**Kick-off: knee CPM machine for home use**

Our dealers rent and sell to patients just home from knee surgery. They want a continuous passive motion machine that bends and straightens one knee while the patient lies in bed. We plan 800 a year. Dealers do the repairs with ordinary tools and fit each machine to the next patient themselves.

What it must do:
- Carry one leg, left or right without rebuilding, of up to 13.5 kg.
- Fit thighs of 310 to 370 mm (seat crease to knee) and lower legs of 300 to 360 mm (knee to ankle).
- Move the knee from 0 to 120 degrees, at an adjustable speed of up to 3 degrees a second.
- Run one-hour sessions, several times a day.

Safety:
- The patient can stop it at any moment, even if the software has failed.
- No single electrical fault may drive the knee past its range.
- In a power cut the leg stays where it is.
- Electrical safety is to IEC 60601-1.

Size and handling:
- Stowed length no more than 1,000 mm with the cords unplugged; width no more than 400 mm.
- Mass no more than 13 kg. One adult must get it from room to room without carrying its full weight.

Supply and surroundings:
- 220 V mains, rated 70 W, through a detachable lead with an IEC 60320 C13 connector.
- Heated bedrooms, with spills and daily wiping. Whatever touches the skin comes off to be washed.

Cost: no more than €450 to make, tooling spread over three years included. Dealers compare us with cheaper imports, so this figure is firm.

Processes and suppliers are open.

# The design

**What a leg asks of the machine**

A 13.5 kg leg weighs 132 N. I take about 85 N on the thigh, 40 N on the calf and 12 N on the foot, slightly more than the total. With a straight knee at middle lengths, the knee joint stands 141 mm above a 688 mm line from hip pivot to driven point. The bending moment there is about 15 N m, so the push along the line is 15 / 0.141 = 106 N. Friction, the cradle's own weight and awkward leg proportions raise this; I estimate 190 N straight, and 280 N to draw a short thigh back from deep flexion. I rate the drive at 300 N and limit it to 500 N.

**Push the calf, or turn the knee**

A motor at the knee would need those 15 N m beside the leg, with its mass on the moving frame. For either leg it would have to drive both sides or twist the cradle. I drive a carriage along the base instead. Two struts, 192 mm long, join it to the calf rails, and the knee rises as the carriage nears the hip. The hip is a plain pivot. One motor in the housing does everything, which serves the cost aim.

A belt would be quicker, but it lets the leg fall in a power cut unless a brake is added. A Tr16 x 4 screw at about 35 % efficiency can't be driven backwards, so I plan no brake.

**How long a stroke**

The carriage travels 511 mm. With a 352 mm thigh, a 328 mm calf and the hip 76 mm out, that gives 0 to 108 degrees. A full 0 to 120 for a 370/360 leg needs about 608 mm, nearly 100 mm more housing, screw and rods. Patients work up to deep flexion over weeks, so I accept two settings. Sprung ring pins lock each strut at 90 or 65 degrees to the calf. At 65, with the hip pushed in, the 352/328 leg runs from about 45 to 120 degrees. The hip pivot slides out by 235 mm, so that long legs can still straighten.

**The drive**

The 24 V gear motor gives 0.8 N m: 2π x 0.8 x 0.35 / 0.004 = 440 N. At 23 mm/s the screw turns at 345 rpm; the motor is rated at 420. Two 6000 bearings in the foot support take the thrust, and a third floats at the hip end. An Oldham coupling absorbs the bent motor bracket's error.

The carriage runs on two 12 mm rods, 561 mm between supports. About 80 N at mid-stroke is 40 N a rod, which sags 0.7 mm with free ends and a quarter of that with clamped ones. The carriage pins have 0.77 mm on each side in their slots. The slots' trimming error must still be taken off that. Two glides stand 0.4 mm under the deck, so a hand leaning on the cover is borne by the carriage before a slot closes on its pin.

**Strength at the 500 N limit**

- Struts and calf: the force runs from knee to carriage pin and passes about 166 mm from the hub, which makes 45 N m a side. A 6 mm ring pin at 20 mm radius takes 2,250 N, or 80 MPa in shear. The steel strut, 23 x 4.76 mm where its head ends, sees about 93 MPa.
- Calf slider, 16 x 2 mm aluminium tube: 43 N m at the hub's rim with the longest calf, over 275 mm³, is 156 MPa. 6061-T6 bears about 240.
- Hip links, 12 x 2 mm stainless tube: 542 N x 74 mm / 2 = 20 N m, over 136 mm³, is 147 MPa. Their proof stress is about 210.
- These sums are for a straight knee. If the knee is blocked with the thigh near plumb, the links bear far more; that must be worked out before release.

**Fitting the leg**

Thigh and calf rails are telescopes set by star knobs: 300 to 420 mm and 270 to 410 mm. Each inner tube is guided by a collar at the mouth and by a plug on its own end. The plug meets the collar at full length, and a cross pin at the short end. The thigh's plugs are 32 mm long; at 12 mm, like the calf's, they would let the thigh in to 280 mm, which is too short for the drive. The base telescopes have 0.6 mm of play, because bent and welded legs don't keep their span as well as straight tubes.

**Processes at 800 a year**

- Cover: an injection tool for an 810 mm housing, at an assumed €60,000, adds €25 a machine over three years. A vacuum-forming tool costs a fraction. It asks for drafted walls (3 degrees), rounded edges and openings cut afterwards. The material is flame-retardant ABS, 1.9 mm after forming.
- Base: sawn steel tube and flat bar, welded. The bow and wheel arms are bent tube.
- Tray, brackets, struts and foot plate: laser-cut sheet, bent where needed.
- Carriage and screw supports: milled aluminium, because their bores must line up.
- Knee halves: moulded PA6-GF30. Each combines a socket, a hinge and a hidden stop, and 1,600 of each half a year carry a small tool. The tongue is a full disc, so no gap opens for a finger.
- Slings and straps: sewn flat and closed by hook and loop, so they come off to be washed.
- Sole pad: cut from closed-cell EVA foam, which takes up no water. Three pairs of hook-and-loop patches hold it; glued on, it could only be wiped.

**Stopping without software**

The hand stop is normally closed and lies in the coil circuit of the relay that feeds the motor bridge. Limit switches cut the motor one way and leave the way back. The knee sensor has two separate tracks: one for the controller, one for comparators that block the bridge outside 0 to 120 degrees. A second sensor reads the struts' lean and blocks flexion at 43 degrees, before the foot comes down on the deck.

**Keeping mains away from the patient**

The inlet is on the foot face; the patient's cords plug into the hip face, some 780 mm away. The bought supply is potted, because the side slots are open. A boot covers the inlet's tabs, and the sheathed mains lead has two clips of its own. The inlet is a C18, which takes the C13 connector but has no earth pin. With an earthed one, a core would start beside live and neutral in the boot and lead to the metal tray. The carriage's flat cable rolls in a loop beneath it.

**Assembly and repair**

Weld the frame and slide in the hip extension and wheel frame. Screw on the tray with its supply. Build the drive aside and lower it in as a unit, then add board and motor. Fit the cover with eight screws. Push the strut pins through the slots and fit the tie rod that keeps them in. Then come hip links, thigh, calf and foot, the cords, and last the soft goods. To reach the drive, a dealer must remove the foot, tie rod, struts and cover.

**Check against the brief**

- 13.5 kg leg: not shown. The estimated 280 N comes too near the rated 300 N; friction must be measured and, if needed, the current limit raised and the bridge cooled better. To be tested.
- Leg lengths, either leg: met; 300 to 420 mm covers 310 to 370, and 270 to 410 covers 300 to 360, set by hand.
- 0 to 120 degrees: missed in one stroke. Matched lengths give about 105 to 114 degrees from straight; the rest needs the second strut setting. A long thigh on a short calf can be stopped earlier by the lean guard. For the buyer to decide before the cover's tool is ordered: will two settings do? If not, the housing grows by 97 mm, to 974 mm stowed, and even then such a leg is stopped early and the shortest, with the hip pushed right in, reaches only about 115 degrees.
- 3 degrees a second: met. The slowest point, a 370/360 leg in deep flexion, gives about 3.5.
- Session duty: to be tested, nut wear above all, and the electronics' heat in a warm bedroom.
- Patient stop and single faults: provided for in the planned circuit, but the modelled board is still bare. Each single fault must be worked through; then to be tested.
- Power cut: not shown. The screw holds above a thread friction of about 0.09; 35 % implies 0.16, but grease can bring it near 0.1. To be tested; if it creeps, it needs a brake.
- Repair with ordinary tools: not shown. The struts must come off the sleeves bonded into the hubs before the cover can be lifted, which makes the drive slow to reach. The sleeves reach 4.2 mm into the struts, which can move inward by only 0.4 mm, so the sleeves must be made removable, then tried.
- IEC 60601-1: to be tested. By the home-use standard, protection may not depend on the house's earth, so the machine uses none: boot and sheath insulate live and neutral twice. These two layers must be proved to be enough on their own before a machine is sold.
- Stowed length: met, 877 mm. Width: met, 359 mm with the pull rings standing straight out, about 368 mm with the struts folded.
- Mass: met on estimate. The rated figure is 10.4 kg; adding up the groups gives about 11.5 kg. To be weighed.
- Moving it: met, but with a steep lift. The wheels stand 30 mm off the floor and meet it only when the machine is tipped by about 25 degrees, or about 13 with the wheel frame drawn right out; until then it rests on the two collars at its foot end.
- 220 V, 70 W: met in steady running, (43 + 3) W / 0.85 = 54 W. At the 3 A limit it draws about 88 W for moments.
- C13 lead: met by the C18 inlet; a straight plug needs the wheel frame drawn out to clear the axle.
- Spills and wiping: to be tested; the open slots are the weak place. If water reaches the board, it needs a hood. Washable soft goods: met; slings, straps and sole pad all come off.
- €450: not costed. It must be, from quotes, before the cover's tool is ordered. The single motor, formed cover, welded tube and laser-cut sheet serve it.

Two more weak spots. With the shortest thigh and the hip pushed in, the band under the thigh clears the deck by only a few millimetres; play and sag must be worked out against them. A thigh under 290 mm on a longer calf would go so deep that the drive may not bring a 13.5 kg leg back, and a sore knee would stay bent. That lies below the brief's leg range, but a dealer could set it by mistake, so the guide plugs stop the thigh telescope at 300 mm. Even there the way back asks about 280 of the 300 N, so it must be tried with a 13.5 kg leg.

design.py (build123d, millimetres) builds the pieces and their assembly, and ends with product, the parts list, where each made piece names the folder of its shop programs. Its other words: bodies: what moves as one, the first standing still; joins: how the copies of a body hold; joints: a tree, each at 0 in the pose drawn; holds_by: the pair that keeps a setting, or hand, or load; stops: copies that meet at the end of a range; loops: pins that close a linkage; couples: gears, screws, belts and cables; followers: pushed along until they touch; cables: drawn only; order: each copy with the way it comes from, and how far; show: about six seconds of the product at work; beside: lies by the product; carries: the load of its use; yearly: how many are made in a year; spec: the ratings, loads, sizes and flows of such a product; drives: what moves each axis; tools: tool points with their payload; unit: two parts of one bought reducer or screw. Part 1 of 4:

FILE: design.py
"""Knee CPM machine: a screw-driven carriage bends a telescopic leg cradle. x runs from hip to foot."""
import math
from functools import cache

from build123d import *


def sin(degrees):
    return math.sin(math.radians(degrees))


def cos(degrees):
    return math.cos(math.radians(degrees))


def tan(degrees):
    return math.tan(math.radians(degrees))


def link(x, z, angle):
    """The frame of a link: its x rises at that angle from a point of the middle plane."""
    return Location((x, 0, z), (0, -angle, 0))


def aim(at, z, x=None):
    """A frame at a point, with its z along a direction."""
    return Location(Plane(origin=at, x_dir=x, z_dir=z))


def spot(frame, x=0, y=0, z=0):
    return [round(v, 3) for v in (frame * Pos(x, y, z)).position]


def way(frame, x=0, y=0, z=0):
    return [round(v, 5) for v in (frame * Pos(x, y, z)).position - frame.position]


SIDES = (-1, 1)  # near, far
LOW = (Align.CENTER, Align.CENTER, Align.MIN)
HIGH = (Align.CENTER, Align.CENTER, Align.MAX)
ACROSS = Rot(90, 0, 0)  # lays a piece's axis across the machine
LENGTHWISE = Rot(0, 90, 0)  # lays it along a link
PITCH = {2: 0.4, 3: 0.5, 4: 0.7, 5: 0.8, 6: 1}
CLEAR = {3: 3.4, 4: 4.5, 5: 5.5, 6: 6.6}
TAP_DEEP = {2: 6.5, 4: 12, 5: 12, 6: 14}  # blind threads
EDGE, REAM_CLEAR = 0.5, 0.5  # lead-in chamfers; drilled depth beyond a reamed one

# ---- Cover
COVER_HIP, COVER_FOOT, COVER_NOSE, COVER_HALF = -5, 782, 805, 103.5  # at the rim
COVER_Z, COVER_T, COVER_DRAFT = 15.5, 1.9, 3  # wall thickness
LIP_Z, LIP_STEP, LIP_DRAFT, LIP_R, LIP_CORNER = 35, 3, 3, 2.8, 11
CORNER_R, RIM_R, CREASE_R, BLEND_R = 8, 6, 15, 6
SLOPE = 3  # deck, slots and drive rise toward the foot
DECK_Z, DECK_R = 74, 800  # the crown, at x = 0
RIDGE_X, RIDGE_Z, RIDGE_R, BACK_SLOPE, WING_SLOPE = 638, 154, 25, 28, 20
POD_HALF, POD_NOSE_R, POD_SIDE_R, POD_EDGE_R, POD_SLOPE = 63, 45, 130, 6, 10
SCREEN_X, SCREEN_Z, SCREEN_L, SCREEN_W = 717, 136, 70, 72
SLOT_Z, SLOT_FROM, SLOT_TO, SLOT_W = 47, 84, 601, 11.5
COVER_SCREW_X, COVER_SCREW_Z = [390 + step for step in (-292, -87, 87, 292)], 27
INLET_Y, INLET_Z, INLET_CUT, INLET_SCREWS = 67, 67, (27.8, 49), 40  # IEC 60320 C18 module
SOUNDER_Y, SOUNDER_Z, SOUNDER_PITCH, SOUNDER_HOLE = -70, 88, 18, 4
SOUNDER_PLATE, SOUNDER_SLOT = (34, 14, 1), (7, 2)
KNEE_JACK_Y, STOP_JACK_Y, JACK_Z, JACK_HOLE = 70, 46, 50, 12.2  # GX12 sockets on the hip face, far from the mains
WINDOW_R = 1.6  # corners of routed and punched openings

# ---- Base frame
RAIL_Y, BASE_Z = 123, 14
BASE_D, BASE_WALL, BASE_FROM, BASE_TO = 20, 1.5, 8, 779  # from and to: the collars' mouths
BASE_REAM = (17.2, 60)  # each tube is reamed past the one weld that a plug slides under
COLLAR_D, COLLAR_L, COLLAR_GUIDE, COLLAR_KNOB = 26, 46, 30, 22
KNOB_THREAD, SET_THREAD = 5, 4
SLIDE_PLAY, SOCKET_PLAY, MOULDED_PLAY = 0.2, 0.1, 0.3
BASE_PLAY = 0.6  # in the base's collars and round its plugs: the span of bent and welded legs strays by 0.5
BASE_KNOB_RISE, CRADLE_KNOB_LEAN = 50, 30
BAR_Z, BAR_W, BAR_T, BAR_SCREW_Y, FOOT_Y = 15, 20, 4, 80, 98
ROD_D, ROD_WALL, BEND_R = 12, 2, 18  # tube of the bow, wheel arms and hip links
BASE_TRAVEL, BASE_OUT = 235, 50
PIVOT_D, PIVOT_WALL, PIVOT_L = 18, 2.5, 206
PIVOT_END, PIVOT_WAIST, PIVOT_COVE = 42, 16, 1.5  # it is welded along its two ends, and is thinner between them
HIP_X, HIP_Z = COVER_HIP - PIVOT_D / 2 - BASE_OUT, BASE_Z + (ROD_D + PIVOT_D) / 2
BOW_LEG = BASE_FROM + COLLAR_GUIDE + BASE_TRAVEL - BASE_OUT - HIP_X
PLUG_D, PLUG_L, THIGH_PLUG_L, PLUG_SPIGOT, PLUG_PLAY = 17.7, 12, 32, 12, 0.12  # the thigh's longer plugs stop its telescope at 300
BASE_PLUG_D = BASE_D - 2 * BASE_WALL - BASE_PLAY
GLIDE, GLIDE_Y = (14, 24, 11), 40  # saddle feet under the bow
ARM_KNEE_X, ARM_RISE, ARM_REACH, ARM_LEG, ARM_GAP, ARM_IN = 788, 37, 62, 110, 8, 5
ARM_OUT = BASE_TO - COLLAR_GUIDE - ARM_KNEE_X + ARM_LEG
WHEEL_X, WHEEL_Z = ARM_KNEE_X + ARM_REACH * cos(ARM_RISE), BASE_Z + ARM_REACH * sin(ARM_RISE)
WHEEL_HUB_D, WHEEL_HUB_W, WHEEL_HUB_SET = 32, 22, 11.5
WHEEL_D, WHEEL_W, WHEEL_WALL, WHEEL_BOSS, WHEEL_BORE, WHEEL_Y = 42, 15.5, 3, 11.5, 12.3, 134.5
AXLE_D, AXLE_L = 12, 2 * (WHEEL_Y + WHEEL_BOSS + 0.3)
CAP_D, CAP_T, CAP_SINK, AXLE_THREAD = 18, 3.5, 11.2, 5
MOULD_DRAFT = 1

# ---- Tray
TRAY_T, TRAY_BEND_R, TRAY_TOP, TRAY_GAP, TRAY_HALF, TRAY_FLANGE = 1.9, 2, 32, 1.5, 96, (15, 765)
TRAY_Z = BAR_Z + TRAY_T
CLINCH = {4: (5.4, 7.9), 5: (6.4, 8.7)}  # shank, body
VENT, VENT_PITCH, VENT_BANKS = (40, 4), 10, [(500, -45, 6), (705, 45, 4)]  # x, y, slots
SUPPLY_AT, SUPPLY, SUPPLY_HOLES = (505, 46), (110, 52, 33), [(-40, 0), (40, 0)]
BOARD_AT, BOARD, BOARD_HOLES, STANDOFF_H = (733, -33), (80, 110, 1.6), (70, 100), 8
BOARD_HOLE, BOARD_R = 3.2, 2
PLUGS = {"J1": (-32, 27, 5.5), "J2": (-34.5, 2, 3), "J3": (-25.5, 2, 3.96), "J4": (-33, 40, 2.5), "J5": (-32, -23, 2.5), "J6": (32, -22, 2)}  # middle of each row of pins, pitch
PLUG_H, FLEX_PLUG = 16.5, (-34, -39)
STUD_D = 4
CLIPS = [(125, -80), (375, -80), (590, -80), (725, 78), (650, 62)]  # three for the leads from the hip, two for the mains

# ---- Drive, measured along the sloping screw
DRIVE = link(0, SLOT_Z, SLOPE)
STROKE_FROM, STROKE_TO, LEAD = 86, 597, 4
GUIDE_D, GUIDE_Y = 12, 50
CARRIAGE_W, CARRIAGE_H, CARRIAGE_BACK, CARRIAGE_FRONT, CARRIAGE_R = 176, 32, 30, 10, 3
PIN_SEAT, THRUST_WASHER = 16, (6.4, 11, 1.6)  # depth of the bore for each pin's bush; the washer on its floor
PIN_FLOOR = CARRIAGE_W / 2 - PIN_SEAT
LEAN_Y, LEAN_W, LEAN_DEEP, LEAN_HOLE, LEAN_ACCESS = 60, 10, 20, 7, 4.5  # the channel in which each pin ends; the lean sensor lies in the near one
FLEX_T, FLEX_CLAMP, FLEX_CLAMP_U, FLEX_CLAMPS = 0.3, (10, 12, 3), -15, [(350, -62), (600, -70)]  # its flat cable is held under the carriage and on the tray
DECK_GLIDE, DECK_GLIDE_STEM, DECK_GLIDE_AT = (10, 5), (4, 8), (-20, 76)  # 0.4 under the deck: they bear it before a slot closes on its pin
NUT_D, NUT_L, NUT_FLANGE, NUT_SCREWS = 22, 24, (44, 30, 10), (30, 16)
CHANNEL_W, CHANNEL_DEEP, LIGHTEN_D, LIGHTEN_Y = 45, 14, 14, 33
BUSH_12, BUSH_10, BUSH_8 = (12, 14, 12, 18), (10, 12, 15, 18), (8, 10, 8)  # bore, seat, length, flange
BUSH_FLANGE, BUFFER_D, BUFFER_BORE, BUFFER_T = 1, 20, 11.7, 4
HIP_FACE = STROKE_FROM - CARRIAGE_BACK - BUSH_FLANGE - BUFFER_T
FOOT_FACE = STROKE_TO + CARRIAGE_FRONT + BUSH_FLANGE + BUFFER_T
HIP_SUPPORT_T, FOOT_SUPPORT_T, SUPPORT_HALF, SUPPORT_SHOULDER, SUPPORT_BOSS = 14, 19, 64, 10, 20
ARCH_HALF, ARCH_TOP, SUPPORT_R, SUPPORT_THROAT = 36, -21, 8, 22
BEARING = (10, 26, 8)  # 6000
HIP_SEAT, FOOT_SEAT = BEARING[2] + 2, 2 * BEARING[2]
HIP_BEARING, FOOT_BACK = HIP_FACE - HIP_SUPPORT_T + 1, FOOT_FACE + FOOT_SUPPORT_T
PLATE_T, PLATE_BEND_R, BEARING_CAP, BEARING_CAP_SCREWS = 2.28, 2.3, 38, 28
COUPLING_AT, COUPLING_D, COUPLING_L, COUPLING_SET, SHAFT_D, SHAFT_FLAT = FOOT_BACK + 8, 25, 28, 4.5, 8, 7
COUPLING_HUB, MOTOR_SHAFT_L = 2 * COUPLING_SET, 22
MOTOR_FACE, MOTOR_D, MOTOR_PILOT, MOTOR_PCD, GEARBOX_L, MOTOR_L = COUPLING_AT + COUPLING_L - COUPLING_HUB + MOTOR_SHAFT_L, 42, 25, 35, 41.5, 67
BRACKET_W, BRACKET_TOP, BRACKET_TOE, BRACKET_R = 56, 24, 651, 6
BRACKET_SCREW_X, BRACKET_SCREW_Y, BRACKET_HOLE = 662, 19, 6
SWITCH_Y, SWITCH_IN, SWITCH_PITCH = -36, 6.9, 9.5
STRIKER, STRIKER_Z = (14, 8, 4), 12
SLEEVE_SEAT, SLEEVE_D, SLEEVE_BORE, SLEEVE_EDGE = 10, 9.97, 5.3, 0.3  # carriage pins and hub sleeves


def floor_x(u):
    """Where the plane square to the screw at u meets the tray."""
    return u * cos(SLOPE) + (SLOT_Z + u * sin(SLOPE) - TRAY_Z) * tan(SLOPE)


HIP_SUPPORT_X, FOOT_SUPPORT_X = floor_x(HIP_FACE - HIP_SUPPORT_T / 2), floor_x(FOOT_FACE + FOOT_SUPPORT_T / 2)
BAR_X = (75, 350, FOOT_SUPPORT_X)

# ---- Cradle
THIGH_RANGE, CALF_RANGE, KNEE_RANGE = (300, 420), (270, 410), (0, 120)  # along the rails: hip pivot to knee, knee to hub
THIGH_L, CALF_L, THIGH_ANGLE = 352, 328, 18
LINK_RISE, LINK_BEND, LINK_GAP = 103, 60, 0.5
LINK_RUN, LINK_DROP = LINK_RISE * cos(LINK_BEND), LINK_RISE * sin(LINK_BEND)
RAIL_D, RAIL_WALL, THIGH_MOUTH, CALF_MOUTH = 22, 2, 218, 222
LINK_LEG = THIGH_RANGE[1] - LINK_RUN - THIGH_MOUTH + COLLAR_GUIDE
BAND_W, BAND_T, BAND_R = 32, 3.04, 160
BAND_SAG = 53
KNEE_D, KNEE_HALF, KNEE_WALL, KNEE_CAP_T, KNEE_SCREW_R = 46, 14.5, 3, 1.52, 15
SOCKET_D, SOCKET_END, SOCKET_BLEND, SOCKET_LIP_R = 28, 48, 2.5, 1.5
FORK_SOCKET, TONGUE_SOCKET, SOCKET_GAP, SOCKET_BEVEL = 24, 28, 0.6, 15.3  # where the tubes end; how the thigh's socket clears the drum and the calf's socket
THIGH_PIN, CALF_PIN, SOCKET_PIN_D = 34, 38, 4  # from the knee; each pin is also the inner stop of a telescope
FORK_GAP, FORK_RIM, FORK_FLOOR, FORK_FLOOR_ANGLE, FORK_BOSS_Z, FORK_BOSS_D, SLIDE_DRAFT = 13.4, 2.5, 11, 30, 12.5, 14, 0.6
FORK_SEAT_R, FORK_CHEEK = KNEE_D / 2 - FORK_RIM, FORK_GAP / 2 + KNEE_WALL + 0.25
TONGUE_R, TONGUE_T, TONGUE_NECK, TONGUE_RIM, TONGUE_WEB = FORK_SEAT_R - MOULDED_PLAY, 13, (-10, 12), 3, 3.5
KNEE_STOP_R, KNEE_STOP_D, KNEE_STOP_L, KNEE_STOP_WALL = 14.75, 5, 24, 2  # a pin of the fork in an arc slot of the tongue
KNEE_STOP_ANGLE = KNEE_RANGE[1] / 2
KNEE_PIN_D, KNEE_PIN_SEAT, KNEE_KNURL, BUSH_PRESS = 7.97, 7.9, 4, 0.08
KNEE_SHOULDER = BUSH_8[2] - TONGUE_T / 2
SENSOR_D, SENSOR_T, SENSOR_EARS, SENSOR_EAR_D, SENSOR_TAB, SENSOR_PEG = 17, 4, 23, 5.2, (11.5, 7), 2  # both angle sensors
STUB_D, STUB_FLAT = 5.97, 2  # the flatted 6 mm shaft that they take
CORD_D, CORD_GRIP, CORD_EXIT, CORD_HEADING = 4, 0.2, (-13.3, 13.2), 130  # the knee sensor's cord, and its groove in the tongue's rim
SLIDER_D, SLIDER_HOLE, HUB_D, HUB_W, HUB_SOCKET = 16, 4.3, 56, 23, 12
SLIDER_L = CALF_RANGE[1] - CALF_MOUTH + COLLAR_GUIDE - HUB_SOCKET
INDEX_R, INDEX_ANGLE, INDEX_D, INDEX_THREAD, INDEX_TRAVEL, STOP_SLOT = 20, 105, 6, 10, 5, 7.4
INDEX_TURNS, FOLD = (-25, 0), 50  # from the strut's set: the ring pins' holes for deep flexion and for usual work; folded, they have no hole
STRUT_L, STRUT_W, STRUT_T, STRUT_SET, TIE_AT, TIE_D, TIE_THREAD = 192, 23, 4.76, 90, 87, 10, 6
STRUT_Y = RAIL_Y - HUB_W / 2 - STRUT_T  # inner face
FRICTION_D, FRICTION_BORE, FRICTION_T = 52, 11, 1.5
HEEL_W, HEEL_T, HEEL_DEEP, HEEL_R, HEEL_SQUARE = HUB_D, 3.04, 72, 36, 5.6
HEEL_Y = STRUT_Y - FRICTION_T  # outer face
SOLE_ANGLE, SOLE_W, SOLE_TOE, SOLE_TIP_W, SOLE_TAPER, SOLE_T, SOLE_PAD_T = 50, 96, 138, 64, 26, 3.04, 4
SOLE_HOLE_AT, SOLE_HOLE, SOLE_PAD_HOLE, SOLE_R = 114, 6, 10, 5
SOLE_SCREWS = [(15, s * 24) for s in SIDES]
SOLE_Z = HEEL_T - HEEL_DEEP
PIN_PLAY, HUB_NIP = 0.4, 0.6  # end play of each strut; the hub's sleeve is short, so that the wing nut clamps
PIN_COLLAR, PIN_FLATS, PIN_NIP, STRUT_FIT = (14, 3), 8, 0.4, 0.15  # the strut is drawn against a collar, on two flats of the pin's end
PIN_ROOT = PIN_FLOOR + THRUST_WASHER[2] + PIN_PLAY
PIN_STUB, PIN_L, PIN_END = PIN_ROOT - LEAN_Y - 1, STRUT_Y - PIN_ROOT, STRUT_T - PIN_NIP
FOOT_STOP, FOOT_STOP_D, FOOT_STOP_L = 130, 6, 10  # the least angle from strut to sole; a pin in each strut meets the heel bracket there
FOOT_STOP_AT = (HEEL_W + FOOT_STOP_D) / 2 / cos(180 - FOOT_STOP)
HUB_SLEEVE_L = HUB_W + STRUT_T - HUB_NIP

# The slider-crank closes where the strut's eye meets the line of the slots.
THIGH = link(HIP_X, HIP_Z, THIGH_ANGLE) * Pos(THIGH_L, 0, LINK_DROP)
KNEE_X, _, KNEE_Z = THIGH.position
EYE = Vector(CALF_L + STRUT_L * cos(STRUT_SET), -STRUT_L * sin(STRUT_SET))
KNEE_U, _, KNEE_V = (DRIVE.inverse() * THIGH).position
CARRIAGE_U = KNEE_U + math.sqrt(EYE.length**2 - KNEE_V**2)
CALF_ANGLE = SLOPE - math.degrees(math.asin(KNEE_V / EYE.length) + math.atan2(EYE.Y, EYE.X))
FLEXION = THIGH_ANGLE - CALF_ANGLE
CALF = link(KNEE_X, KNEE_Z, CALF_ANGLE)
HUB = CALF * Pos(CALF_L, 0, 0)
STRUT = HUB * link(0, 0, -STRUT_SET)
FOOT = link(HUB.position.X, HUB.position.Z, SOLE_ANGLE)
TOE_DOWN = CALF_ANGLE - STRUT_SET + FOOT_STOP - SOLE_ANGLE
CARRIAGE = DRIVE * Pos(CARRIAGE_U, 0, 0)
POD = link(SCREEN_X, SCREEN_Z, -POD_SLOPE)

# ---- Slings and straps. A course is (y, z, radius) of each bend of the middle line, + to the left; its ends have radius 0.
PAD_T, TAPE_T, TAPE_W, STRAP_W, FOOT_STRAP_W, STRAP_END_R = 5, 1, 38, 82, 56, 14
SLING_TAPE_W, BIND_T, BIND_W = 50, 0.4, 6
WRAP_R, SLING_TOP, LAP = (RAIL_D + PAD_T) / 2, 10, PAD_T + 2 * TAPE_T  # a hook and a loop tape lie between two laps
THIGH_SLING, CALF_SLING = (-155, -50, 21, 480), (58, 174, 33, 260)  # from, to; sag and radius of the lower run
SLING_ENDS, SLING_TAIL = (85, -25), 10  # y of the inner and the outer lap's end
THIGH_STRAP_AT, CALF_STRAP_AT, FOOT_STRAP_AT = -114, 120, 57
SOLE_PATCH_Y, SOLE_PATCH = 31, (TAPE_W, 30, TAPE_T)  # holds the foot strap to the back of the sole plate
SOLE_PAD_PATCHES = [(0, 0), *[(88, s * 26) for s in SIDES]]  # the same patches hold the sole pad to its front
SEAM_Z, SOLE_BACK = SLING_TOP + PAD_T, SOLE_Z - 2 * TAPE_T - PAD_T / 2
THIGH_INNER = [(-36, SEAM_Z, 0), (-50, SEAM_Z + 8, -8), (-29, 28, -25), (60, 70, LAP - 42), (94.5, 61, 0)]
THIGH_OUTER = [(36, SEAM_Z, 0), (49, SEAM_Z + 22, 22), (60, 70, 42), (-80, 36, 0)]
CALF_INNER = [(48, SEAM_Z, 0), (62, SEAM_Z + 8, 8), (10, 32, 55 - LAP), (-24, 87 - LAP, 0)]
CALF_OUTER = [(-48, SEAM_Z, 0), (-59, SEAM_Z + 8, -8), (-31, 51, -36), (10, 32, -55), (70, 53, 0)]
FOOT_STRAP = [(34, -44, 0), (-2, -44, 42 - LAP), (-50, -69, 17.5), (14, SOLE_BACK - 40, -40), (SOLE_W / 2, SOLE_BACK + 8.5, 8.5), (-2, -44, 42), (-72, -54, 0)]


def sling_course(sag, r):
    """Round both rails, with the ends lapped underneath. Let out by half of its lap, the top run sinks 70 with the leg."""
    inner, outer = [(y, r - sag - math.sqrt(radius**2 + SLING_TAIL**2 - y**2), 0) for y, radius in zip(SLING_ENDS, (r, r + LAP))]
    return [inner, (0, r - sag, -r), (-RAIL_Y, 0, -WRAP_R), (-80, SLING_TOP + 80, 80), (80, SLING_TOP + 80, 80), (RAIL_Y, 0, -WRAP_R), (0, r - sag, -r - LAP), outer]


def straights(course):
    """Start, end and direction of each straight between the bends of a course."""
    runs = []
    for (y0, z0, r0), (y1, z1, r1) in zip(course, course[1:]):
        heading = math.atan2(z1 - z0, y1 - y0) - math.asin((r1 - r0) / math.hypot(y1 - y0, z1 - z0))
        ahead = Vector(math.cos(heading), math.sin(heading))
        left = Vector(-ahead.Y, ahead.X)
        runs.append((Vector(y0, z0) - left * r0, Vector(y1, z1) - left * r1, ahead))
    return runs


def trimmed(course, by):
    """The same course, shorter at both ends."""
    first, *_, last = straights(course)
    return [(*tuple(first[0] + first[2] * by)[:2], 0), *course[1:-1], (*tuple(last[1] - last[2] * by)[:2], 0)]


def tape_course(course, bend, face):
    """A tape on the outer (1) or inner (-1) face of a strap, round one of its bends and along the straights on both sides."""
    y, z, r = course[bend]
    out = face * math.copysign((PAD_T + TAPE_T) / 2, r)
    (start, _, come), (_, end, go) = straights(course)[bend - 1:bend + 1]
    start, end = [point + Vector(ahead.Y, -ahead.X) * out for point, ahead in ((start, come), (end, go))]
    return trimmed([(start.X, start.Y, 0), (y, z, r + out), (end.X, end.Y, 0)], BIND_W)


BAND = trimmed([(-RAIL_Y, 0, 0), (0, BAND_R - BAND_SAG, BAND_R), (RAIL_Y, 0, 0)], COLLAR_D / 2)
HEEL_MID, HEEL_BEND_Z = HEEL_Y - HEEL_T / 2, HEEL_T / 2 + HEEL_R - HEEL_DEEP
HEEL = [(-HEEL_MID, HEEL_W / 2, 0), (HEEL_R - HEEL_MID, HEEL_BEND_Z, HEEL_R), (HEEL_MID - HEEL_R, HEEL_BEND_Z, HEEL_R), (HEEL_MID, HEEL_W / 2, 0)]
THIGH_WRAP, CALF_WRAP = sling_course(*THIGH_SLING[2:]), sling_course(*CALF_SLING[2:])
THIGH_TAPE, CALF_TAPE, FOOT_TAPE = tape_course(THIGH_OUTER, 2, 1), tape_course(CALF_OUTER, 3, 1), tape_course(FOOT_STRAP, 5, 1)  # they keep the pads from stretching


# ======== Shared sketches and features

def strip_section(course, thick, plane=Plane.YZ):
    """The section of a strip of even thickness that follows a course."""
    runs = straights(course)
    with BuildSketch(plane) as section:
        with BuildLine():
            faces = [[(a + Vector(-d.Y, d.X) * off, b + Vector(-d.Y, d.X) * off, d) for a, b, d in runs] for off in (-thick / 2, thick / 2)]
            for face in faces:
                for start, end, _ in face:
                    Line(start, end)
                for (_, end, ahead), (start, _, _) in zip(face, face[1:]):
                    TangentArc(end, start, tangent=ahead)
            Line(faces[0][0][0], faces[1][0][0])
            Line(faces[0][-1][1], faces[1][-1][1])
        make_face()
    return section.sketch


def strip(course, thick, width, tip_r=0):
    """A strip along a course, centred on x = 0; tip_r rounds the corners of its free end."""
    with BuildPart() as band:
        extrude(strip_section(course, thick), amount=width / 2, both=True)
        if tip_r:
            tip = Vector(0, *course[-1][:2])
            fillet(band.edges().filter_by(lambda e: abs(e.length - thick) < 1e-3 and abs((e.center() - tip).length - width / 2) < 1e-3), tip_r)
    return band.part


def tube(outside, wall, length):
    with BuildPart() as cut:
        with BuildSketch():
            Circle(outside / 2)
            Circle(outside / 2 - wall, mode=Mode.SUBTRACT)
        extrude(amount=length)
    return cut.part


def bent_tube(corners):
    """The 12 mm tube, bent at each corner."""
    with BuildPart() as rod:
        with BuildLine() as centre:
            points = [Vector(p) for p in corners]
            start = points[0]
            for before, corner, after in zip(points, points[1:], points[2:]):
                come, go = (corner - before).normalized(), (after - corner).normalized()
                back = BEND_R * tan(come.get_angle(go) / 2)
                Line(start, corner - come * back)
                start = corner + go * back
                TangentArc(corner - come * back, start, tangent=come)
            Line(start, points[-1])
        with BuildSketch(Plane(points[0], z_dir=points[1] - points[0])):
            Circle(ROD_D / 2)
            Circle(ROD_D / 2 - ROD_WALL, mode=Mode.SUBTRACT)
        sweep(path=centre.line)
    return rod.part


def bored(d, depth):
    """A flat-bottomed hole below each current location."""
    Cylinder(d / 2, depth, align=HIGH, mode=Mode.SUBTRACT)


def drilled(d, depth):
    """A blind hole that ends in the drill's point."""
    bored(d, depth)
    with Locations(Location((0, 0, -depth), (180, 0, 0))):
        Cone(d / 2, 0, d / 2 / tan(59), align=LOW, mode=Mode.SUBTRACT)


def tap_drill(d):
    """Diameter and depth of the hole for a blind thread: three pitches deeper."""
    return round(d - PITCH[d] + 0.01, 1), TAP_DEEP[d] + 3 * PITCH[d]


def tapped(d):
    drilled(*tap_drill(d))
    bored(d, TAP_DEEP[d])


def lead_in(d):
    Cone(d / 2, d / 2 + EDGE, EDGE, align=HIGH, mode=Mode.SUBTRACT)


# ======== Housing

def pod_plan(grow, z):
    """The round-nosed console in plan, grown from its size at the lip's top."""
    nose_x, side_y = COVER_NOSE - LIP_STEP - POD_NOSE_R, POD_HALF - POD_SIDE_R
    side_x = nose_x - math.sqrt((POD_SIDE_R - POD_NOSE_R) ** 2 - side_y**2)
    blend = Vector(nose_x, 0) + Vector(nose_x - side_x, -side_y).normalized() * (POD_NOSE_R + grow)
    half = POD_HALF + grow
    with BuildSketch(Plane.XY.offset(z)) as plan:
        with BuildLine():
            Polyline((side_x, half), (RIDGE_X, half), (RIDGE_X, -half), (side_x, -half))
            RadiusArc((side_x, -half), (blend.X, -blend.Y), -POD_SIDE_R - grow)
            RadiusArc((blend.X, -blend.Y), blend, -POD_NOSE_R - grow)
            RadiusArc(blend, (side_x, half), -POD_SIDE_R - grow)
        make_face()
    return plan.sketch


def rim_plan(inset, z, half=COVER_HALF):
    """The cover's rim in plan."""
    with BuildSketch(Plane.XY.offset(z)) as plan:
        with Locations(((COVER_HIP + COVER_FOOT) / 2, 0)):
            RectangleRounded(COVER_FOOT - COVER_HIP - 2 * inset, 2 * (half - inset), LIP_CORNER - inset)
        add(pod_plan(LIP_STEP - inset, 0))
        fillet(plan.vertices().filter_by(lambda v: abs(v.X - COVER_FOOT + inset) < 1e-4 and abs(v.Y) < POD_HALF), LIP_CORNER + inset)
    return plan.sketch


def cover_roof(inset):
    """The crowned deck and the ridge that rises from it."""
    lean = (BACK_SLOPE - WING_SLOPE) / 2
    apex = Vector(RIDGE_X, RIDGE_Z) + Vector(sin(lean), -cos(lean)) * (inset / cos(BACK_SLOPE - lean))
    with BuildPart() as roof:
        with BuildSketch(Plane.XZ) as ridge:
            Polygon((apex.X - apex.Y / tan(BACK_SLOPE), 0), (apex.X + apex.Y / tan(WING_SLOPE), 0), tuple(apex)[:2], align=None)
            fillet(ridge.vertices().sort_by(Axis.Y)[-1], RIDGE_R - inset)
        extrude(amount=RAIL_Y, both=True)
        with Locations(link(0, DECK_Z, SLOPE) * Pos(-RAIL_Y, 0, -DECK_R) * LENGTHWISE):
            Cylinder(DECK_R - inset, RIDGE_X + RAIL_Y, align=LOW)
    return roof.part


def cover_pod(inset, z):
    with BuildPart() as pod:
        extrude(pod_plan((LIP_Z - z) * tan(COVER_DRAFT) - inset, z), amount=RIDGE_Z, taper=COVER_DRAFT)
        split(bisect_by=Plane(POD).offset(-inset), keep=Keep.BOTTOM)
        fillet(pod.faces().sort_by(Axis.Z)[-1].edges().sort_by(Axis.X)[1:], POD_EDGE_R - inset)
    return pod.part


def cover_lip(inset, z):
    with BuildPart() as lip:
        extrude(rim_plan(inset - (COVER_Z - z) * tan(LIP_DRAFT), z), amount=LIP_Z - inset - z, dir=(0, 0, 1), taper=LIP_DRAFT)
        fillet(lip.faces().sort_by(Axis.Z)[-1].edges(), LIP_R - inset)
    return lip.part


@cache
def cover_body(inset, bottom=COVER_Z):
    """The cover's outer shape as a solid, or with an inset the room inside it."""
    z = (COVER_Z + LIP_Z) / 2
    step = LIP_STEP + inset - (LIP_Z - z) * tan(COVER_DRAFT)
    with BuildPart() as body:
        with BuildSketch(Plane.XY.offset(z)):
            with Locations(((COVER_HIP + COVER_FOOT) / 2, 0)):
                Rectangle(COVER_FOOT - COVER_HIP - 2 * step, 2 * (COVER_HALF - step))
        extrude(amount=RIDGE_Z)
        draft(body.faces().group_by(Axis.Z)[1], Plane.XY.offset(z), COVER_DRAFT)
        fillet(body.edges().group_by(Axis.Z)[1], CORNER_R - inset)
        add(cover_roof(inset), mode=Mode.INTERSECT)
        tops = lambda: [f for f in body.faces() if f.normal_at().Z > 0.5]
        deck, back = sorted(tops(), key=lambda f: f.center().X)[:2]
        fillet([e for e in deck.edges() if e in back.edges()], CREASE_R + inset)
        edges = [e for f in tops() for e in f.edges()]
        fillet([e for e in edges if edges.count(e) == 1], RIM_R - inset)
        add(cover_pod(inset, z))
        fillet(body.edges(Select.NEW).filter_by(GeomType.PARABOLA), BLEND_R + inset)  # up the foot face, and on along the wings
        add(cover_lip(inset, bottom))
    return body.part


def wall_inset(z):
    """How far the cover's walls stand inside its rim at a height."""
    return LIP_STEP + (z - LIP_Z) * tan(COVER_DRAFT)


def end_face(y, z):
    """A frame on the cover's foot face: z out of it, y up it."""
    return aim((COVER_FOOT - wall_inset(z), y, z), (cos(COVER_DRAFT), 0, sin(COVER_DRAFT)), (0, 1, 0))


def lip_face(x, side):
    """A frame on the lip at a cover screw."""
    return aim((x, side * (COVER_HALF - (COVER_SCREW_Z - COVER_Z) * tan(LIP_DRAFT)), COVER_SCREW_Z), (0, side * cos(LIP_DRAFT), sin(LIP_DRAFT)), (1, 0, 0))


INLET, SOUNDER = end_face(INLET_Y, INLET_Z), end_face(SOUNDER_Y, SOUNDER_Z)
KNEE_JACK, STOP_JACK = [aim((COVER_HIP + wall_inset(JACK_Z), y, JACK_Z), (-cos(COVER_DRAFT), 0, sin(COVER_DRAFT)), (0, 1, 0)) for y in (KNEE_JACK_Y, STOP_JACK_Y)]


def slot_frame(side):
    """The middle of a side slot, x along it; it is cut square to the other side's lip."""
    x = (SLOT_FROM + SLOT_TO) / 2
    z = SLOT_Z + x * tan(SLOPE)
    ahead = Vector(cos(SLOPE), -side * sin(SLOPE) * tan(COVER_DRAFT), sin(SLOPE))
    out = Vector(0, side * cos(LIP_DRAFT), -sin(LIP_DRAFT))
    return aim((x, side * (COVER_HALF - wall_inset(z) - COVER_T / 2), z), out, ahead - out * ahead.dot(out))


COVER_HOLES = [*[(lip_face(x, s), CLEAR[4]) for s in SIDES for x in COVER_SCREW_X], (KNEE_JACK, JACK_HOLE), (STOP_JACK, JACK_HOLE),
               *[(INLET * Pos(s * INLET_SCREWS / 2, 0), CLEAR[3]) for s in SIDES], *[(SOUNDER * Pos(s * SOUNDER_PITCH / 2, 0), SOUNDER_HOLE) for s in SIDES]]


def make_cover():
    with BuildPart() as cover:
        add(cover_body(0))
        add(cover_body(COVER_T, COVER_Z - 1), mode=Mode.SUBTRACT)
        with BuildSketch(*[Plane(slot_frame(s)) for s in SIDES]):
            SlotCenterToCenter(SLOT_TO - SLOT_FROM, SLOT_W)
        extrude(amount=2 * COVER_T, both=True, mode=Mode.SUBTRACT)
        with BuildSketch(Plane.XY.offset(SCREEN_Z)):  # screen window
            with Locations((SCREEN_X, 0)):
                RectangleRounded(SCREEN_L, SCREEN_W, WINDOW_R)
        extrude(amount=12, both=True, mode=Mode.SUBTRACT)
        with BuildSketch(Plane.YZ.offset(INLET.position.X)):
            with Locations((INLET_Y, INLET_Z)):
                RectangleRounded(*INLET_CUT, WINDOW_R)
        extrude(amount=6, both=True, mode=Mode.SUBTRACT)
        for frame, d in COVER_HOLES:
            with Locations(frame * Pos(0, 0, 1)):
                bored(d, COVER_T + 2)
    return cover.part


def sounder_outline():
    with BuildSketch() as face:
        RectangleRounded(*SOUNDER_PLATE[:2], 2)
        with GridLocations(SOUNDER_PITCH, 0, 2, 1):
            SlotOverall(*SOUNDER_SLOT, mode=Mode.SUBTRACT)
    return face.sketch


def make_sounder_plate():
    with BuildPart() as plate:
        extrude(sounder_outline(), amount=SOUNDER_PLATE[2])
    return plate.part


def grid(at, pitch):
    return [(at[0] + i * pitch[0] / 2, at[1] + j * pitch[1] / 2) for i in SIDES for j in SIDES]


def tray_course():
    """The floor and the two flanges, which lie against the inside of the lip."""
    r = TRAY_BEND_R + TRAY_T / 2
    flange = lambda z, off: COVER_HALF - (z - COVER_Z) * tan(LIP_DRAFT) - (COVER_T + off) / cos(LIP_DRAFT)
    z = TRAY_Z + TRAY_BEND_R
    return [(-flange(TRAY_TOP, TRAY_T / 2), TRAY_TOP, 0), *[(s * flange(z, TRAY_T / 2 + r), z, r) for s in SIDES], (flange(TRAY_TOP, TRAY_T / 2), TRAY_TOP, 0)]


TRAY_SCREWS = [(x, s * BAR_SCREW_Y) for s in SIDES for x in BAR_X]
SUPPORT_SCREWS = [(x, s * GUIDE_Y) for x in (HIP_SUPPORT_X, FOOT_SUPPORT_X) for s in SIDES]
SUPPLY_SCREWS = [(SUPPLY_AT[0] + x, SUPPLY_AT[1] + y) for x, y in SUPPLY_HOLES]
BRACKET_SCREWS = [(BRACKET_SCREW_X, s * BRACKET_SCREW_Y) for s in SIDES]


def tray_openings():
    with BuildSketch() as openings:
        for places, d in ((TRAY_SCREWS + SUPPORT_SCREWS, CLEAR[5]), (BRACKET_SCREWS, CLINCH[5][0]), (SUPPLY_SCREWS, CLEAR[3]),
                          (grid(BOARD_AT, BOARD_HOLES), 4.2), (CLIPS, STUD_D)):
            with Locations(*places):
                Circle(d / 2)
        for x, y, count in VENT_BANKS:
            with Locations((x, y)), GridLocations(0, VENT_PITCH, 1, count):
                SlotOverall(*VENT)
    return openings.sketch


def tray_floor():
    inset = COVER_T + TRAY_GAP
    return rim_plan(inset, 0, TRAY_HALF + inset)


def make_tray():
    with BuildPart() as tray:
        with BuildSketch(Plane.XY.offset(BAR_Z)):
            add(tray_floor())
        extrude(amount=TRAY_T)
        extrude(strip_section(tray_course(), TRAY_T, Plane.YZ.offset(TRAY_FLANGE[0])), amount=TRAY_FLANGE[1] - TRAY_FLANGE[0], dir=(1, 0, 0))
        extrude(tray_openings(), amount=TRAY_TOP, dir=(0, 0, 1), mode=Mode.SUBTRACT)
        with Locations(*[lip_face(x, s) for s in SIDES for x in COVER_SCREW_X]):
            bored(CLINCH[4][0], COVER_T + 2 * TRAY_T)
    return tray.part


# ======== Base frame

BASE_TUBE_L, BAR_L = BASE_TO - BASE_FROM - 2 * COLLAR_GUIDE, 2 * RAIL_Y - BASE_D
BOW = [(BOW_LEG, -RAIL_Y, 0), (0, -RAIL_Y, 0), (0, RAIL_Y, 0), (BOW_LEG, RAIL_Y, 0)]
WHEEL_ARM = [(-ARM_LEG, 0, 0), (0, 0, 0), ((ARM_REACH - ARM_GAP) * cos(ARM_RISE), 0, (ARM_REACH - ARM_GAP) * sin(ARM_RISE))]


def make_base_tube():
    """Its hip end lies on z = 0."""
    with BuildPart() as rail:
        add(tube(BASE_D, BASE_WALL, BASE_TUBE_L))
        with Locations(Rot(180, 0, 0)):
            bored(*BASE_REAM)
    return rail.part


def make_cross_bar():
    with BuildPart() as bar:
        Box(BAR_W, BAR_L, BAR_T, align=HIGH)
        with GridLocations(0, 2 * BAR_SCREW_Y, 1, 2):
            bored(5, BAR_T)  # M5 for the tray
        with GridLocations(0, 2 * GUIDE_Y, 1, 2):
            bored(CLEAR[5], BAR_T)
    return bar.part


def collar(inner, outer, play=SLIDE_PLAY):
    """Guides the inner tube from its mouth at z = 0 and takes the outer tube in its other end; the knob stands on +x."""
    guide, socket = inner + play, outer + SOCKET_PLAY
    with BuildPart() as sleeve:
        Cylinder(COLLAR_D / 2, COLLAR_L, align=HIGH)
        bored(guide, COLLAR_L)
        with Locations((0, 0, -COLLAR_GUIDE)):
            bored(socket, COLLAR_L)
        ends = sleeve.edges().filter_by(GeomType.CIRCLE).group_by(Axis.Z)
        chamfer(ends[0] + ends[-1], EDGE)
        with Locations(aim((COLLAR_D / 2, 0, -COLLAR_KNOB), (1, 0, 0))):
            bored(KNOB_THREAD, COLLAR_D / 2)
    return sleeve.part


def make_base_collar():
    return collar(ROD_D, BASE_D, BASE_PLAY)


def plug(bore, head=PLUG_D, length=PLUG_L):
    """Second guide and end stop of an inner tube, bonded into its end."""
    with BuildPart() as guide:
        Cylinder(head / 2, length, align=HIGH)
        Cylinder((bore - PLUG_PLAY) / 2, PLUG_SPIGOT, align=LOW)
        ends = guide.edges().filter_by(GeomType.CIRCLE).group_by(Axis.Z)
        chamfer(ends[0] + ends[-1], EDGE)
    return guide.part


def make_guide_plug():
    return plug(ROD_D - 2 * ROD_WALL, length=THIGH_PLUG_L)


def make_base_plug():
    return plug(ROD_D - 2 * ROD_WALL, BASE_PLUG_D)


def make_bow():
    return bent_tube(BOW)


def make_pivot_tube():
    with BuildPart() as pivot:
        add(tube(PIVOT_D, PIVOT_WALL, PIVOT_L))
        with BuildSketch(Plane.XZ):
            with Locations((PIVOT_WAIST / 2 + PIVOT_COVE, PIVOT_L / 2)):
                SlotOverall(PIVOT_L - 2 * PIVOT_END, 2 * PIVOT_COVE, rotation=90)
        revolve(axis=Axis.Z, mode=Mode.SUBTRACT)
        with Locations((0, 0, PIVOT_L), Rot(180, 0, 0)):
            drilled(BUSH_12[1] - 0.5, BUSH_12[2] + REAM_CLEAR)
            bored(BUSH_12[1], BUSH_12[2])
    return pivot.part


def make_wheel_arm():
    return bent_tube(WHEEL_ARM)


def make_wheel_hub():
    """The arm enters from +x; the inner face is +z."""
    with BuildPart() as hub:
        Cylinder(WHEEL_HUB_D / 2, WHEEL_HUB_W)
        Cylinder((AXLE_D + SOCKET_PLAY) / 2, WHEEL_HUB_W, mode=Mode.SUBTRACT)
        chamfer(hub.edges().filter_by(GeomType.CIRCLE), EDGE)
        with Locations(aim((WHEEL_HUB_D / 2, 0, 0), (1, 0, 0))):
            drilled(ROD_D + SOCKET_PLAY, WHEEL_HUB_D / 2 - ARM_GAP)
        with Locations(aim((-WHEEL_HUB_D / 2, 0, 0), (-1, 0, 0))):
            bored(SET_THREAD, WHEEL_HUB_D / 2)
        with Locations((WHEEL_HUB_SET, 0, WHEEL_HUB_W / 2)):
            bored(SET_THREAD, WHEEL_HUB_W / 2)
    return hub.part


def tapped_bar(d, length, thread):
    with BuildPart() as bar:
        Cylinder(d / 2, length)
        chamfer(bar.edges().filter_by(GeomType.CIRCLE), EDGE)
        with Locations((0, 0, length / 2), Location((0, 0, -length / 2), (180, 0, 0))):
            tapped(thread)
    return bar.part


def make_axle():
    return tapped_bar(AXLE_D, AXLE_L, AXLE_THREAD)


def make_wheel():
    """Rim, web and boss of even wall; the inner face lies on z = 0."""
    rim, boss, web = WHEEL_D / 2, WHEEL_BORE / 2 + WHEEL_WALL, (WHEEL_BOSS - WHEEL_WALL) / 2
    lean = tan(MOULD_DRAFT)
    with BuildPart() as wheel:
        with BuildSketch(Plane.XZ) as half:
            Polygon((WHEEL_BORE / 2, 0), (boss, 0), (boss + web * lean, web), (rim - WHEEL_WALL - web * lean, web), (rim - WHEEL_WALL, 0),
                    (rim - WHEEL_W / 2 * lean, 0), (rim, WHEEL_W / 2), (rim - WHEEL_W / 2 * lean, WHEEL_W), (rim - WHEEL_WALL, WHEEL_W),
                    (rim - WHEEL_WALL - (WHEEL_W - web - WHEEL_WALL) * lean, web + WHEEL_WALL), (boss + web * lean, web + WHEEL_WALL),
                    (boss, WHEEL_BOSS), (WHEEL_BORE / 2, WHEEL_BOSS), align=None)
            fillet(half.vertices().group_by(Axis.X)[-2], 2)
            fillet(half.vertices().filter_by(lambda v: abs(abs(v.Y - WHEEL_BOSS / 2) - WHEEL_WALL / 2) < 1e-4), 1)
        revolve(axis=Axis.Z)
    return wheel.part


def make_cap_washer():
    with BuildPart() as cap:
        Cylinder(CAP_D / 2, CAP_T, align=HIGH)
        chamfer(cap.edges().group_by(Axis.Z)[-1], EDGE)
        CounterSinkHole(CLEAR[5] / 2, CAP_SINK / 2, counter_sink_angle=90)
    return cap.part


# ======== Drive. Its pieces lie as on the machine: x along the screw.

def sole_z(u):
    """Height of the tray below the screw at u, square to the screw."""
    return (TRAY_Z - SLOT_Z - u * sin(SLOPE)) / cos(SLOPE)


def support_outline(u):
    """A bridge on two legs with a boss for the screw; the legs are long and are cut off at the slope."""
    low = sole_z(u) - 2
    half = [(ARCH_HALF, ARCH_TOP), (ARCH_HALF, low), (SUPPORT_HALF, low), (SUPPORT_HALF, SUPPORT_SHOULDER), (SUPPORT_BOSS, SUPPORT_SHOULDER), (SUPPORT_BOSS, SUPPORT_BOSS)]
    with BuildSketch() as outline:
        Polygon(*half, *[(-y, z) for y, z in half[::-1]], align=None)
        fillet(outline.vertices().filter_by(lambda v: abs(v.Y - ARCH_TOP) < 1e-4), SUPPORT_R)
        fillet(outline.vertices().filter_by(lambda v: abs(v.Y - SUPPORT_SHOULDER) < 1e-4), 5)
        fillet(outline.vertices().group_by(Axis.Y)[-1], 4)
    return outline.sketch


def switch_holes(thick, side):
    return [(-side * (thick / 2 - SWITCH_IN), SWITCH_Y + s * SWITCH_PITCH / 2, SUPPORT_SHOULDER) for s in SIDES]


def support(u, thick, seat, side):
    """An end support, about its middle at u; the bearing's seat opens to `side`, away from the carriage."""
    sole = Pos(0, 0, sole_z(u)) * link(0, 0, -SLOPE)
    with BuildPart() as block:
        with BuildSketch(Plane.YZ):
            add(support_outline(u))
        extrude(amount=thick / 2, both=True)
        split(bisect_by=Plane(sole))
        with Locations(aim((side * thick / 2, 0, 0), (side, 0, 0), (0, 1, 0))):
            bored(SUPPORT_THROAT, thick)
            bored(BEARING[1], seat)
            lead_in(BEARING[1])
            with GridLocations(2 * GUIDE_Y, 0, 2, 1):
                bored(GUIDE_D, thick)
            if side > 0:
                with GridLocations(BEARING_CAP_SCREWS, BEARING_CAP_SCREWS, 2, 2):
                    tapped(4)
        with Locations(*[aim((end * thick / 2, s * GUIDE_Y, 0), (end, 0, 0)) for end in SIDES for s in SIDES]):
            lead_in(GUIDE_D)
        with Locations(*[sole * aim((0, s * GUIDE_Y, 0), (0, 0, -1)) for s in SIDES]):
            tapped(5)
        with Locations(*[aim((0, s * SUPPORT_HALF, 0), (0, s, 0)) for s in SIDES]):
            bored(SET_THREAD, SUPPORT_HALF - GUIDE_Y)  # set screws of the rods
        with Locations(*switch_holes(thick, side)):
            tapped(2)
    return block.part


HIP_SUPPORT = (HIP_FACE - HIP_SUPPORT_T / 2, HIP_SUPPORT_T, HIP_SEAT, -1)
FOOT_SUPPORT = (FOOT_FACE + FOOT_SUPPORT_T / 2, FOOT_SUPPORT_T, FOOT_SEAT, 1)


def make_hip_support():
    return support(*HIP_SUPPORT)


def make_foot_support():
    return support(*FOOT_SUPPORT)


def bearing_cap_outline():
    with BuildSketch() as face:
        RectangleRounded(BEARING_CAP, BEARING_CAP, 4)
        Circle(SUPPORT_THROAT / 2, mode=Mode.SUBTRACT)
        with GridLocations(BEARING_CAP_SCREWS, BEARING_CAP_SCREWS, 2, 2):
            Circle(CLEAR[4] / 2, mode=Mode.SUBTRACT)
    return face.sketch


def make_bearing_cap():
    with BuildPart() as cap:
        extrude(bearing_cap_outline(), amount=PLATE_T)
    return cap.part


def bracket_course():
    """The toe on the tray and the upright square to the screw, as (x, z)."""
    r, z = PLATE_BEND_R + PLATE_T / 2, TRAY_Z + PLATE_T + PLATE_BEND_R
    x = floor_x(MOTOR_FACE - PLATE_T - PLATE_BEND_R) - (z - TRAY_Z) * tan(SLOPE)
    top = (DRIVE * Pos(MOTOR_FACE - PLATE_T / 2, 0, BRACKET_TOP)).position
    return [(BRACKET_TOE, TRAY_Z + PLATE_T / 2, 0), (x, z, r), (top.X, top.Z, 0)]


def motor_holes():
    with BuildSketch() as holes:
        Circle((MOTOR_PILOT + 0.2) / 2)
        with PolarLocations(MOTOR_PCD / 2, 4, 45):
            Circle(4.3 / 2)
    return holes.sketch


def make_motor_bracket():
    with BuildPart() as bracket:
        extrude(strip_section(bracket_course(), PLATE_T, Plane.XZ), amount=BRACKET_W / 2, both=True)
        fillet(bracket.edges().group_by(Axis.Z)[-2], BRACKET_R)
        with BuildSketch(Plane(DRIVE * Pos(MOTOR_FACE, 0, 0) * LENGTHWISE)):
            add(motor_holes())
        extrude(amount=-PLATE_T, mode=Mode.SUBTRACT)
        with Locations(*[(x, y, TRAY_Z + PLATE_T) for x, y in BRACKET_SCREWS]):
            bored(BRACKET_HOLE, PLATE_T)
    return bracket.part


DECK_GLIDES = [(DECK_GLIDE_AT[0], s * DECK_GLIDE_AT[1], CARRIAGE_H / 2) for s in SIDES]
LEAN_SCREWS = [(0, -LEAN_Y, s * SENSOR_EARS / 2) for s in SIDES]

def make_carriage():
    length = CARRIAGE_BACK + CARRIAGE_FRONT
    with BuildPart() as carriage:
        with BuildSketch(Plane.YZ.offset(-CARRIAGE_BACK)):
            RectangleRounded(CARRIAGE_W, CARRIAGE_H, CARRIAGE_R)
        extrude(amount=length)
        with Locations(aim((-CARRIAGE_BACK, 0, 0), (-1, 0, 0), (0, 1, 0))):
            Box(CHANNEL_W, CARRIAGE_H, CHANNEL_DEEP, align=HIGH, mode=Mode.SUBTRACT)
            with GridLocations(2 * LIGHTEN_Y, 0, 2, 1):
                bored(LIGHTEN_D, length)
            with GridLocations(2 * GUIDE_Y, 0, 2, 1):
                bored(BUSH_12[1], length)
            with Locations((0, 0, -CHANNEL_DEEP)):
                bored(NUT_D + SOCKET_PLAY, length)
                lead_in(NUT_D + SOCKET_PLAY)
                with GridLocations(*NUT_SCREWS, 2, 2):
                    tapped(4)
        with Locations(*[aim((x, s * GUIDE_Y, 0), (x, 0, 0)) for x in (-CARRIAGE_BACK, CARRIAGE_FRONT) for s in SIDES]):
            lead_in(BUSH_12[1])
        with Locations(*[(CARRIAGE_FRONT - LEAN_DEEP / 2, s * (LEAN_Y + LEAN_W / 2), 0) for s in SIDES]):
            Box(LEAN_DEEP, LEAN_W, CARRIAGE_H, mode=Mode.SUBTRACT)
        with Locations(*[aim((0, s * CARRIAGE_W / 2, 0), (0, s, 0)) for s in SIDES]):
            bored(BUSH_10[1], PIN_SEAT)
            lead_in(BUSH_10[1])
            bored(LEAN_HOLE, CARRIAGE_W / 2 - LEAN_Y)
        with Locations(*[aim(at, (0, -1, 0)) for at in LEAN_SCREWS]):
            tapped(2)
            Cylinder(LEAN_ACCESS / 2, CARRIAGE_W / 2, align=LOW, mode=Mode.SUBTRACT)  # for the key
        with Locations(*DECK_GLIDES):
            tapped(DECK_GLIDE_STEM[0])
    return carriage.part


def flatted(d, flat):
    """The section of a shaft or hole with a flat on +x."""
    with BuildSketch() as section:
        Circle(d / 2)
        with Locations((flat, 0)):
            Rectangle(d, d, align=(Align.MIN, Align.CENTER), mode=Mode.SUBTRACT)
    return section.sketch


def pin_flats(play):
    """The section of a carriage pin's outer end, or with play its hole in the strut."""
    with BuildSketch() as section:
        Circle((SLEEVE_D + play) / 2)
        Rectangle(PIN_FLATS + play, 2 * SLEEVE_D, mode=Mode.INTERSECT)
    return section.sketch


def make_carriage_pin():
    """Turns with its strut in a bush of the carriage, and its stub turns the lean sensor. With the tie rod out, the pins come out of their bushes with the struts."""
    with BuildPart() as pin:
        with BuildSketch(Plane.XZ) as half:
            Polygon((0, -PIN_STUB), (STUB_D / 2, -PIN_STUB), (STUB_D / 2, 0), (SLEEVE_D / 2, 0), (SLEEVE_D / 2, PIN_L - PIN_COLLAR[1]), (PIN_COLLAR[0] / 2, PIN_L - PIN_COLLAR[1]),
                    (PIN_COLLAR[0] / 2, PIN_L), (SLEEVE_D / 2, PIN_L), (SLEEVE_D / 2, PIN_L + PIN_END), (0, PIN_L + PIN_END), align=None)
            leading = ((STUB_D / 2, -PIN_STUB), (SLEEVE_D / 2, 0), (SLEEVE_D / 2, PIN_L + PIN_END))
            chamfer(half.vertices().filter_by(lambda v: any(math.dist((v.X, v.Y), at) < 1e-4 for at in leading)), EDGE)
        revolve(axis=Axis.Z)
        with Locations((STUB_FLAT + STUB_D / 2, 0, 0)):
            Box(STUB_D, STUB_D, PIN_STUB, align=HIGH, mode=Mode.SUBTRACT)
        with Locations((0, 0, PIN_L)), GridLocations(PIN_FLATS + SLEEVE_D, 0, 2, 1):
            Box(SLEEVE_D, SLEEVE_D, PIN_END, align=LOW, mode=Mode.SUBTRACT)
        with Locations((0, 0, PIN_L + PIN_END)):
            tapped(AXLE_THREAD)
    return pin.part


def make_striker_pad():
    """Presses a limit switch home, and gives if the carriage coasts on into the buffers."""
    with BuildPart() as pad:
        Box(*STRIKER, align=LOW)
    return pad.part


def make_buffer():
    return tube(BUFFER_D, (BUFFER_D - BUFFER_BORE) / 2, BUFFER_T)


def make_control_board():
    with BuildPart() as board:
        with BuildSketch():
            RectangleRounded(*BOARD[:2], BOARD_R)
            with GridLocations(*BOARD_HOLES, 2, 2):
                Circle(BOARD_HOLE / 2, mode=Mode.SUBTRACT)
        extrude(amount=BOARD[2])
    return board.part


# ======== Cradle

def hip_link_corners(side):
    """From inside the pivot tube, out, up, and along the thigh rail."""
    return [(0, side * LINK_GAP, 0), (0, side * RAIL_Y, 0), (LINK_RUN, side * RAIL_Y, LINK_DROP), (LINK_RUN + LINK_LEG, side * RAIL_Y, LINK_DROP)]


def make_near_hip_link():
    return bent_tube(hip_link_corners(-1))


def make_far_hip_link():
    with BuildPart() as rod:
        mirror(make_near_hip_link(), about=Plane.XZ)
    return rod.part


def rail(start, pin, mouth):
    """An outer tube, measured along z from the knee's axis."""
    with BuildPart() as outer:
        with Locations((0, 0, start)):
            add(tube(RAIL_D, RAIL_WALL, mouth - COLLAR_GUIDE - start))
        with Locations(Pos(0, 0, pin) * LENGTHWISE):
            Cylinder(SOCKET_PIN_D / 2, RAIL_D, mode=Mode.SUBTRACT)
    return outer.part


def make_thigh_tube():
    return rail(TONGUE_SOCKET, THIGH_PIN, THIGH_MOUTH)


def make_calf_tube():
    return rail(FORK_SOCKET, CALF_PIN, CALF_MOUTH)


def make_thigh_collar():
    return collar(ROD_D, RAIL_D)


def make_calf_collar():
    return collar(SLIDER_D, RAIL_D)


def make_band():
    return strip(BAND, BAND_T, BAND_W)


def socket_core(bottom, side):
    """The drafted bore of a knee socket that opens along side * x; its bottom follows the drum."""
    depth, r = SOCKET_END - bottom, (RAIL_D + SLIDE_PLAY) / 2
    with BuildPart() as core:
        with Locations(aim((side * (bottom - KNEE_WALL), 0, 0), (side, 0, 0))):
            Cone(r - KNEE_WALL * tan(SLIDE_DRAFT), r + depth * tan(SLIDE_DRAFT), depth + KNEE_WALL, align=LOW)
        Cylinder(bottom, SOCKET_D, mode=Mode.SUBTRACT)
    return core.part


def socket(side):
    """The outside of a knee socket, from the hinge's axis to its rounded mouth."""
    with BuildPart() as boss:
        with Locations(aim((0, 0, 0), (side, 0, 0), (0, 1, 0))):
            Cylinder(SOCKET_D / 2, SOCKET_END, align=LOW)
        fillet(boss.edges().filter_by(GeomType.CIRCLE).sort_by(Axis.X)[::side][-1], SOCKET_LIP_R)
    return boss.part


def socket_pin_hole(x):
    with Locations(Pos(x, 0, 0) * ACROSS):
        Cylinder(SOCKET_PIN_D / 2, 2 * SOCKET_D, mode=Mode.SUBTRACT)


def fork_slot(size=KNEE_D):
    """The room of the tongue's disc: closed on top and toward the calf, open toward the thigh."""
    mouth, turn = FORK_GAP / 2 + size * tan(SLIDE_DRAFT), (0, 0, FORK_FLOOR_ANGLE)
    with BuildPart() as slot:
        with BuildSketch(Plane.XZ.rotated(turn)):
            Polygon((FORK_SEAT_R + 1, -FORK_GAP / 2), (FORK_SEAT_R + 1, FORK_GAP / 2), (FORK_SEAT_R - size, mouth), (FORK_SEAT_R - size, -mouth), align=None)
        extrude(amount=size, both=True)
        with BuildSketch(Plane.XY.rotated(turn).offset(-KNEE_HALF)):
            Circle(FORK_SEAT_R)
            with Locations((FORK_FLOOR, 0)):
                Rectangle(size, size + KNEE_WALL, align=(Align.MAX, Align.CENTER))
        extrude(amount=2 * KNEE_HALF, mode=Mode.INTERSECT)
    return slot.part


def fork_recess():
    """The hollow of one cheek, round its bosses."""
    lean = (FORK_BOSS_Z - FORK_CHEEK) * tan(MOULD_DRAFT)
    with BuildPart() as recess:
        with BuildSketch(Plane.XY.offset(KNEE_HALF)):
            Circle(KNEE_D / 2 - KNEE_WALL)
        extrude(amount=FORK_CHEEK - KNEE_HALF, taper=MOULD_DRAFT)
        with Locations((0, 0, FORK_CHEEK)):
            Cone(FORK_BOSS_D / 2 + lean, FORK_BOSS_D / 2, FORK_BOSS_Z - FORK_CHEEK, align=LOW, mode=Mode.SUBTRACT)
            with PolarLocations(KNEE_STOP_R, 1, KNEE_STOP_ANGLE):
                Cone(KNEE_STOP_D / 2 + KNEE_WALL + lean, KNEE_STOP_D / 2 + KNEE_WALL, FORK_BOSS_Z - FORK_CHEEK, align=LOW, mode=Mode.SUBTRACT)
        with GridLocations(2 * KNEE_SCREW_R, 0, 2, 1):
            Cone(2.5 + KNEE_HALF * tan(MOULD_DRAFT), 2.5, KNEE_HALF, align=LOW, mode=Mode.SUBTRACT)
    return recess.part


def make_knee_fork(pinned=True):
    """The calf's half of a knee: z is the hinge's axis, the socket opens along +x."""
    with BuildPart() as fork:
        Cone(KNEE_D / 2 + KNEE_D / 2 * tan(MOULD_DRAFT), KNEE_D / 2 - KNEE_D / 2 * tan(MOULD_DRAFT), KNEE_D, rotation=(0, 0, 180))
        add(socket(1))
        fillet(fork.edges().filter_by(GeomType.BSPLINE), SOCKET_BLEND)
        Box(3 * KNEE_D, 3 * KNEE_D, KNEE_HALF, align=LOW, mode=Mode.INTERSECT)
        add(fork_recess(), mode=Mode.SUBTRACT)
        with Locations((0, 0, KNEE_HALF)), GridLocations(2 * KNEE_SCREW_R, 0, 2, 1):
            bored(1.7, 6)  # pilots of the cap's screws
        mirror(about=Plane.XY)
        add(socket_core(FORK_SOCKET, 1), mode=Mode.SUBTRACT)
        add(fork_slot(), mode=Mode.SUBTRACT)
        bored(KNEE_PIN_SEAT, KNEE_HALF)
        extrude(flatted(STUB_D + SLIDE_PLAY, STUB_FLAT + SLIDE_PLAY / 2), amount=KNEE_HALF, mode=Mode.SUBTRACT)  # clocks the pin
        with PolarLocations(KNEE_STOP_R, 1, KNEE_STOP_ANGLE):
            Cylinder(KNEE_STOP_D / 2, 2 * KNEE_HALF, mode=Mode.SUBTRACT)
        if pinned:
            socket_pin_hole(CALF_PIN)
    return fork.part


def tongue_outline(inset):
    """A full disc, which keeps the fork's slot filled at every angle, and the neck to the socket."""
    low, high = TONGUE_NECK
    with BuildSketch() as outline:
        with Locations((0, (low + high) / 2)):
            Rectangle(TONGUE_SOCKET, high - low - 2 * inset, align=(Align.MAX, Align.CENTER))
        Circle(KNEE_D / 2 + SOCKET_GAP + TONGUE_RIM - inset, mode=Mode.INTERSECT)
        Circle(TONGUE_R - inset)
    return outline.sketch
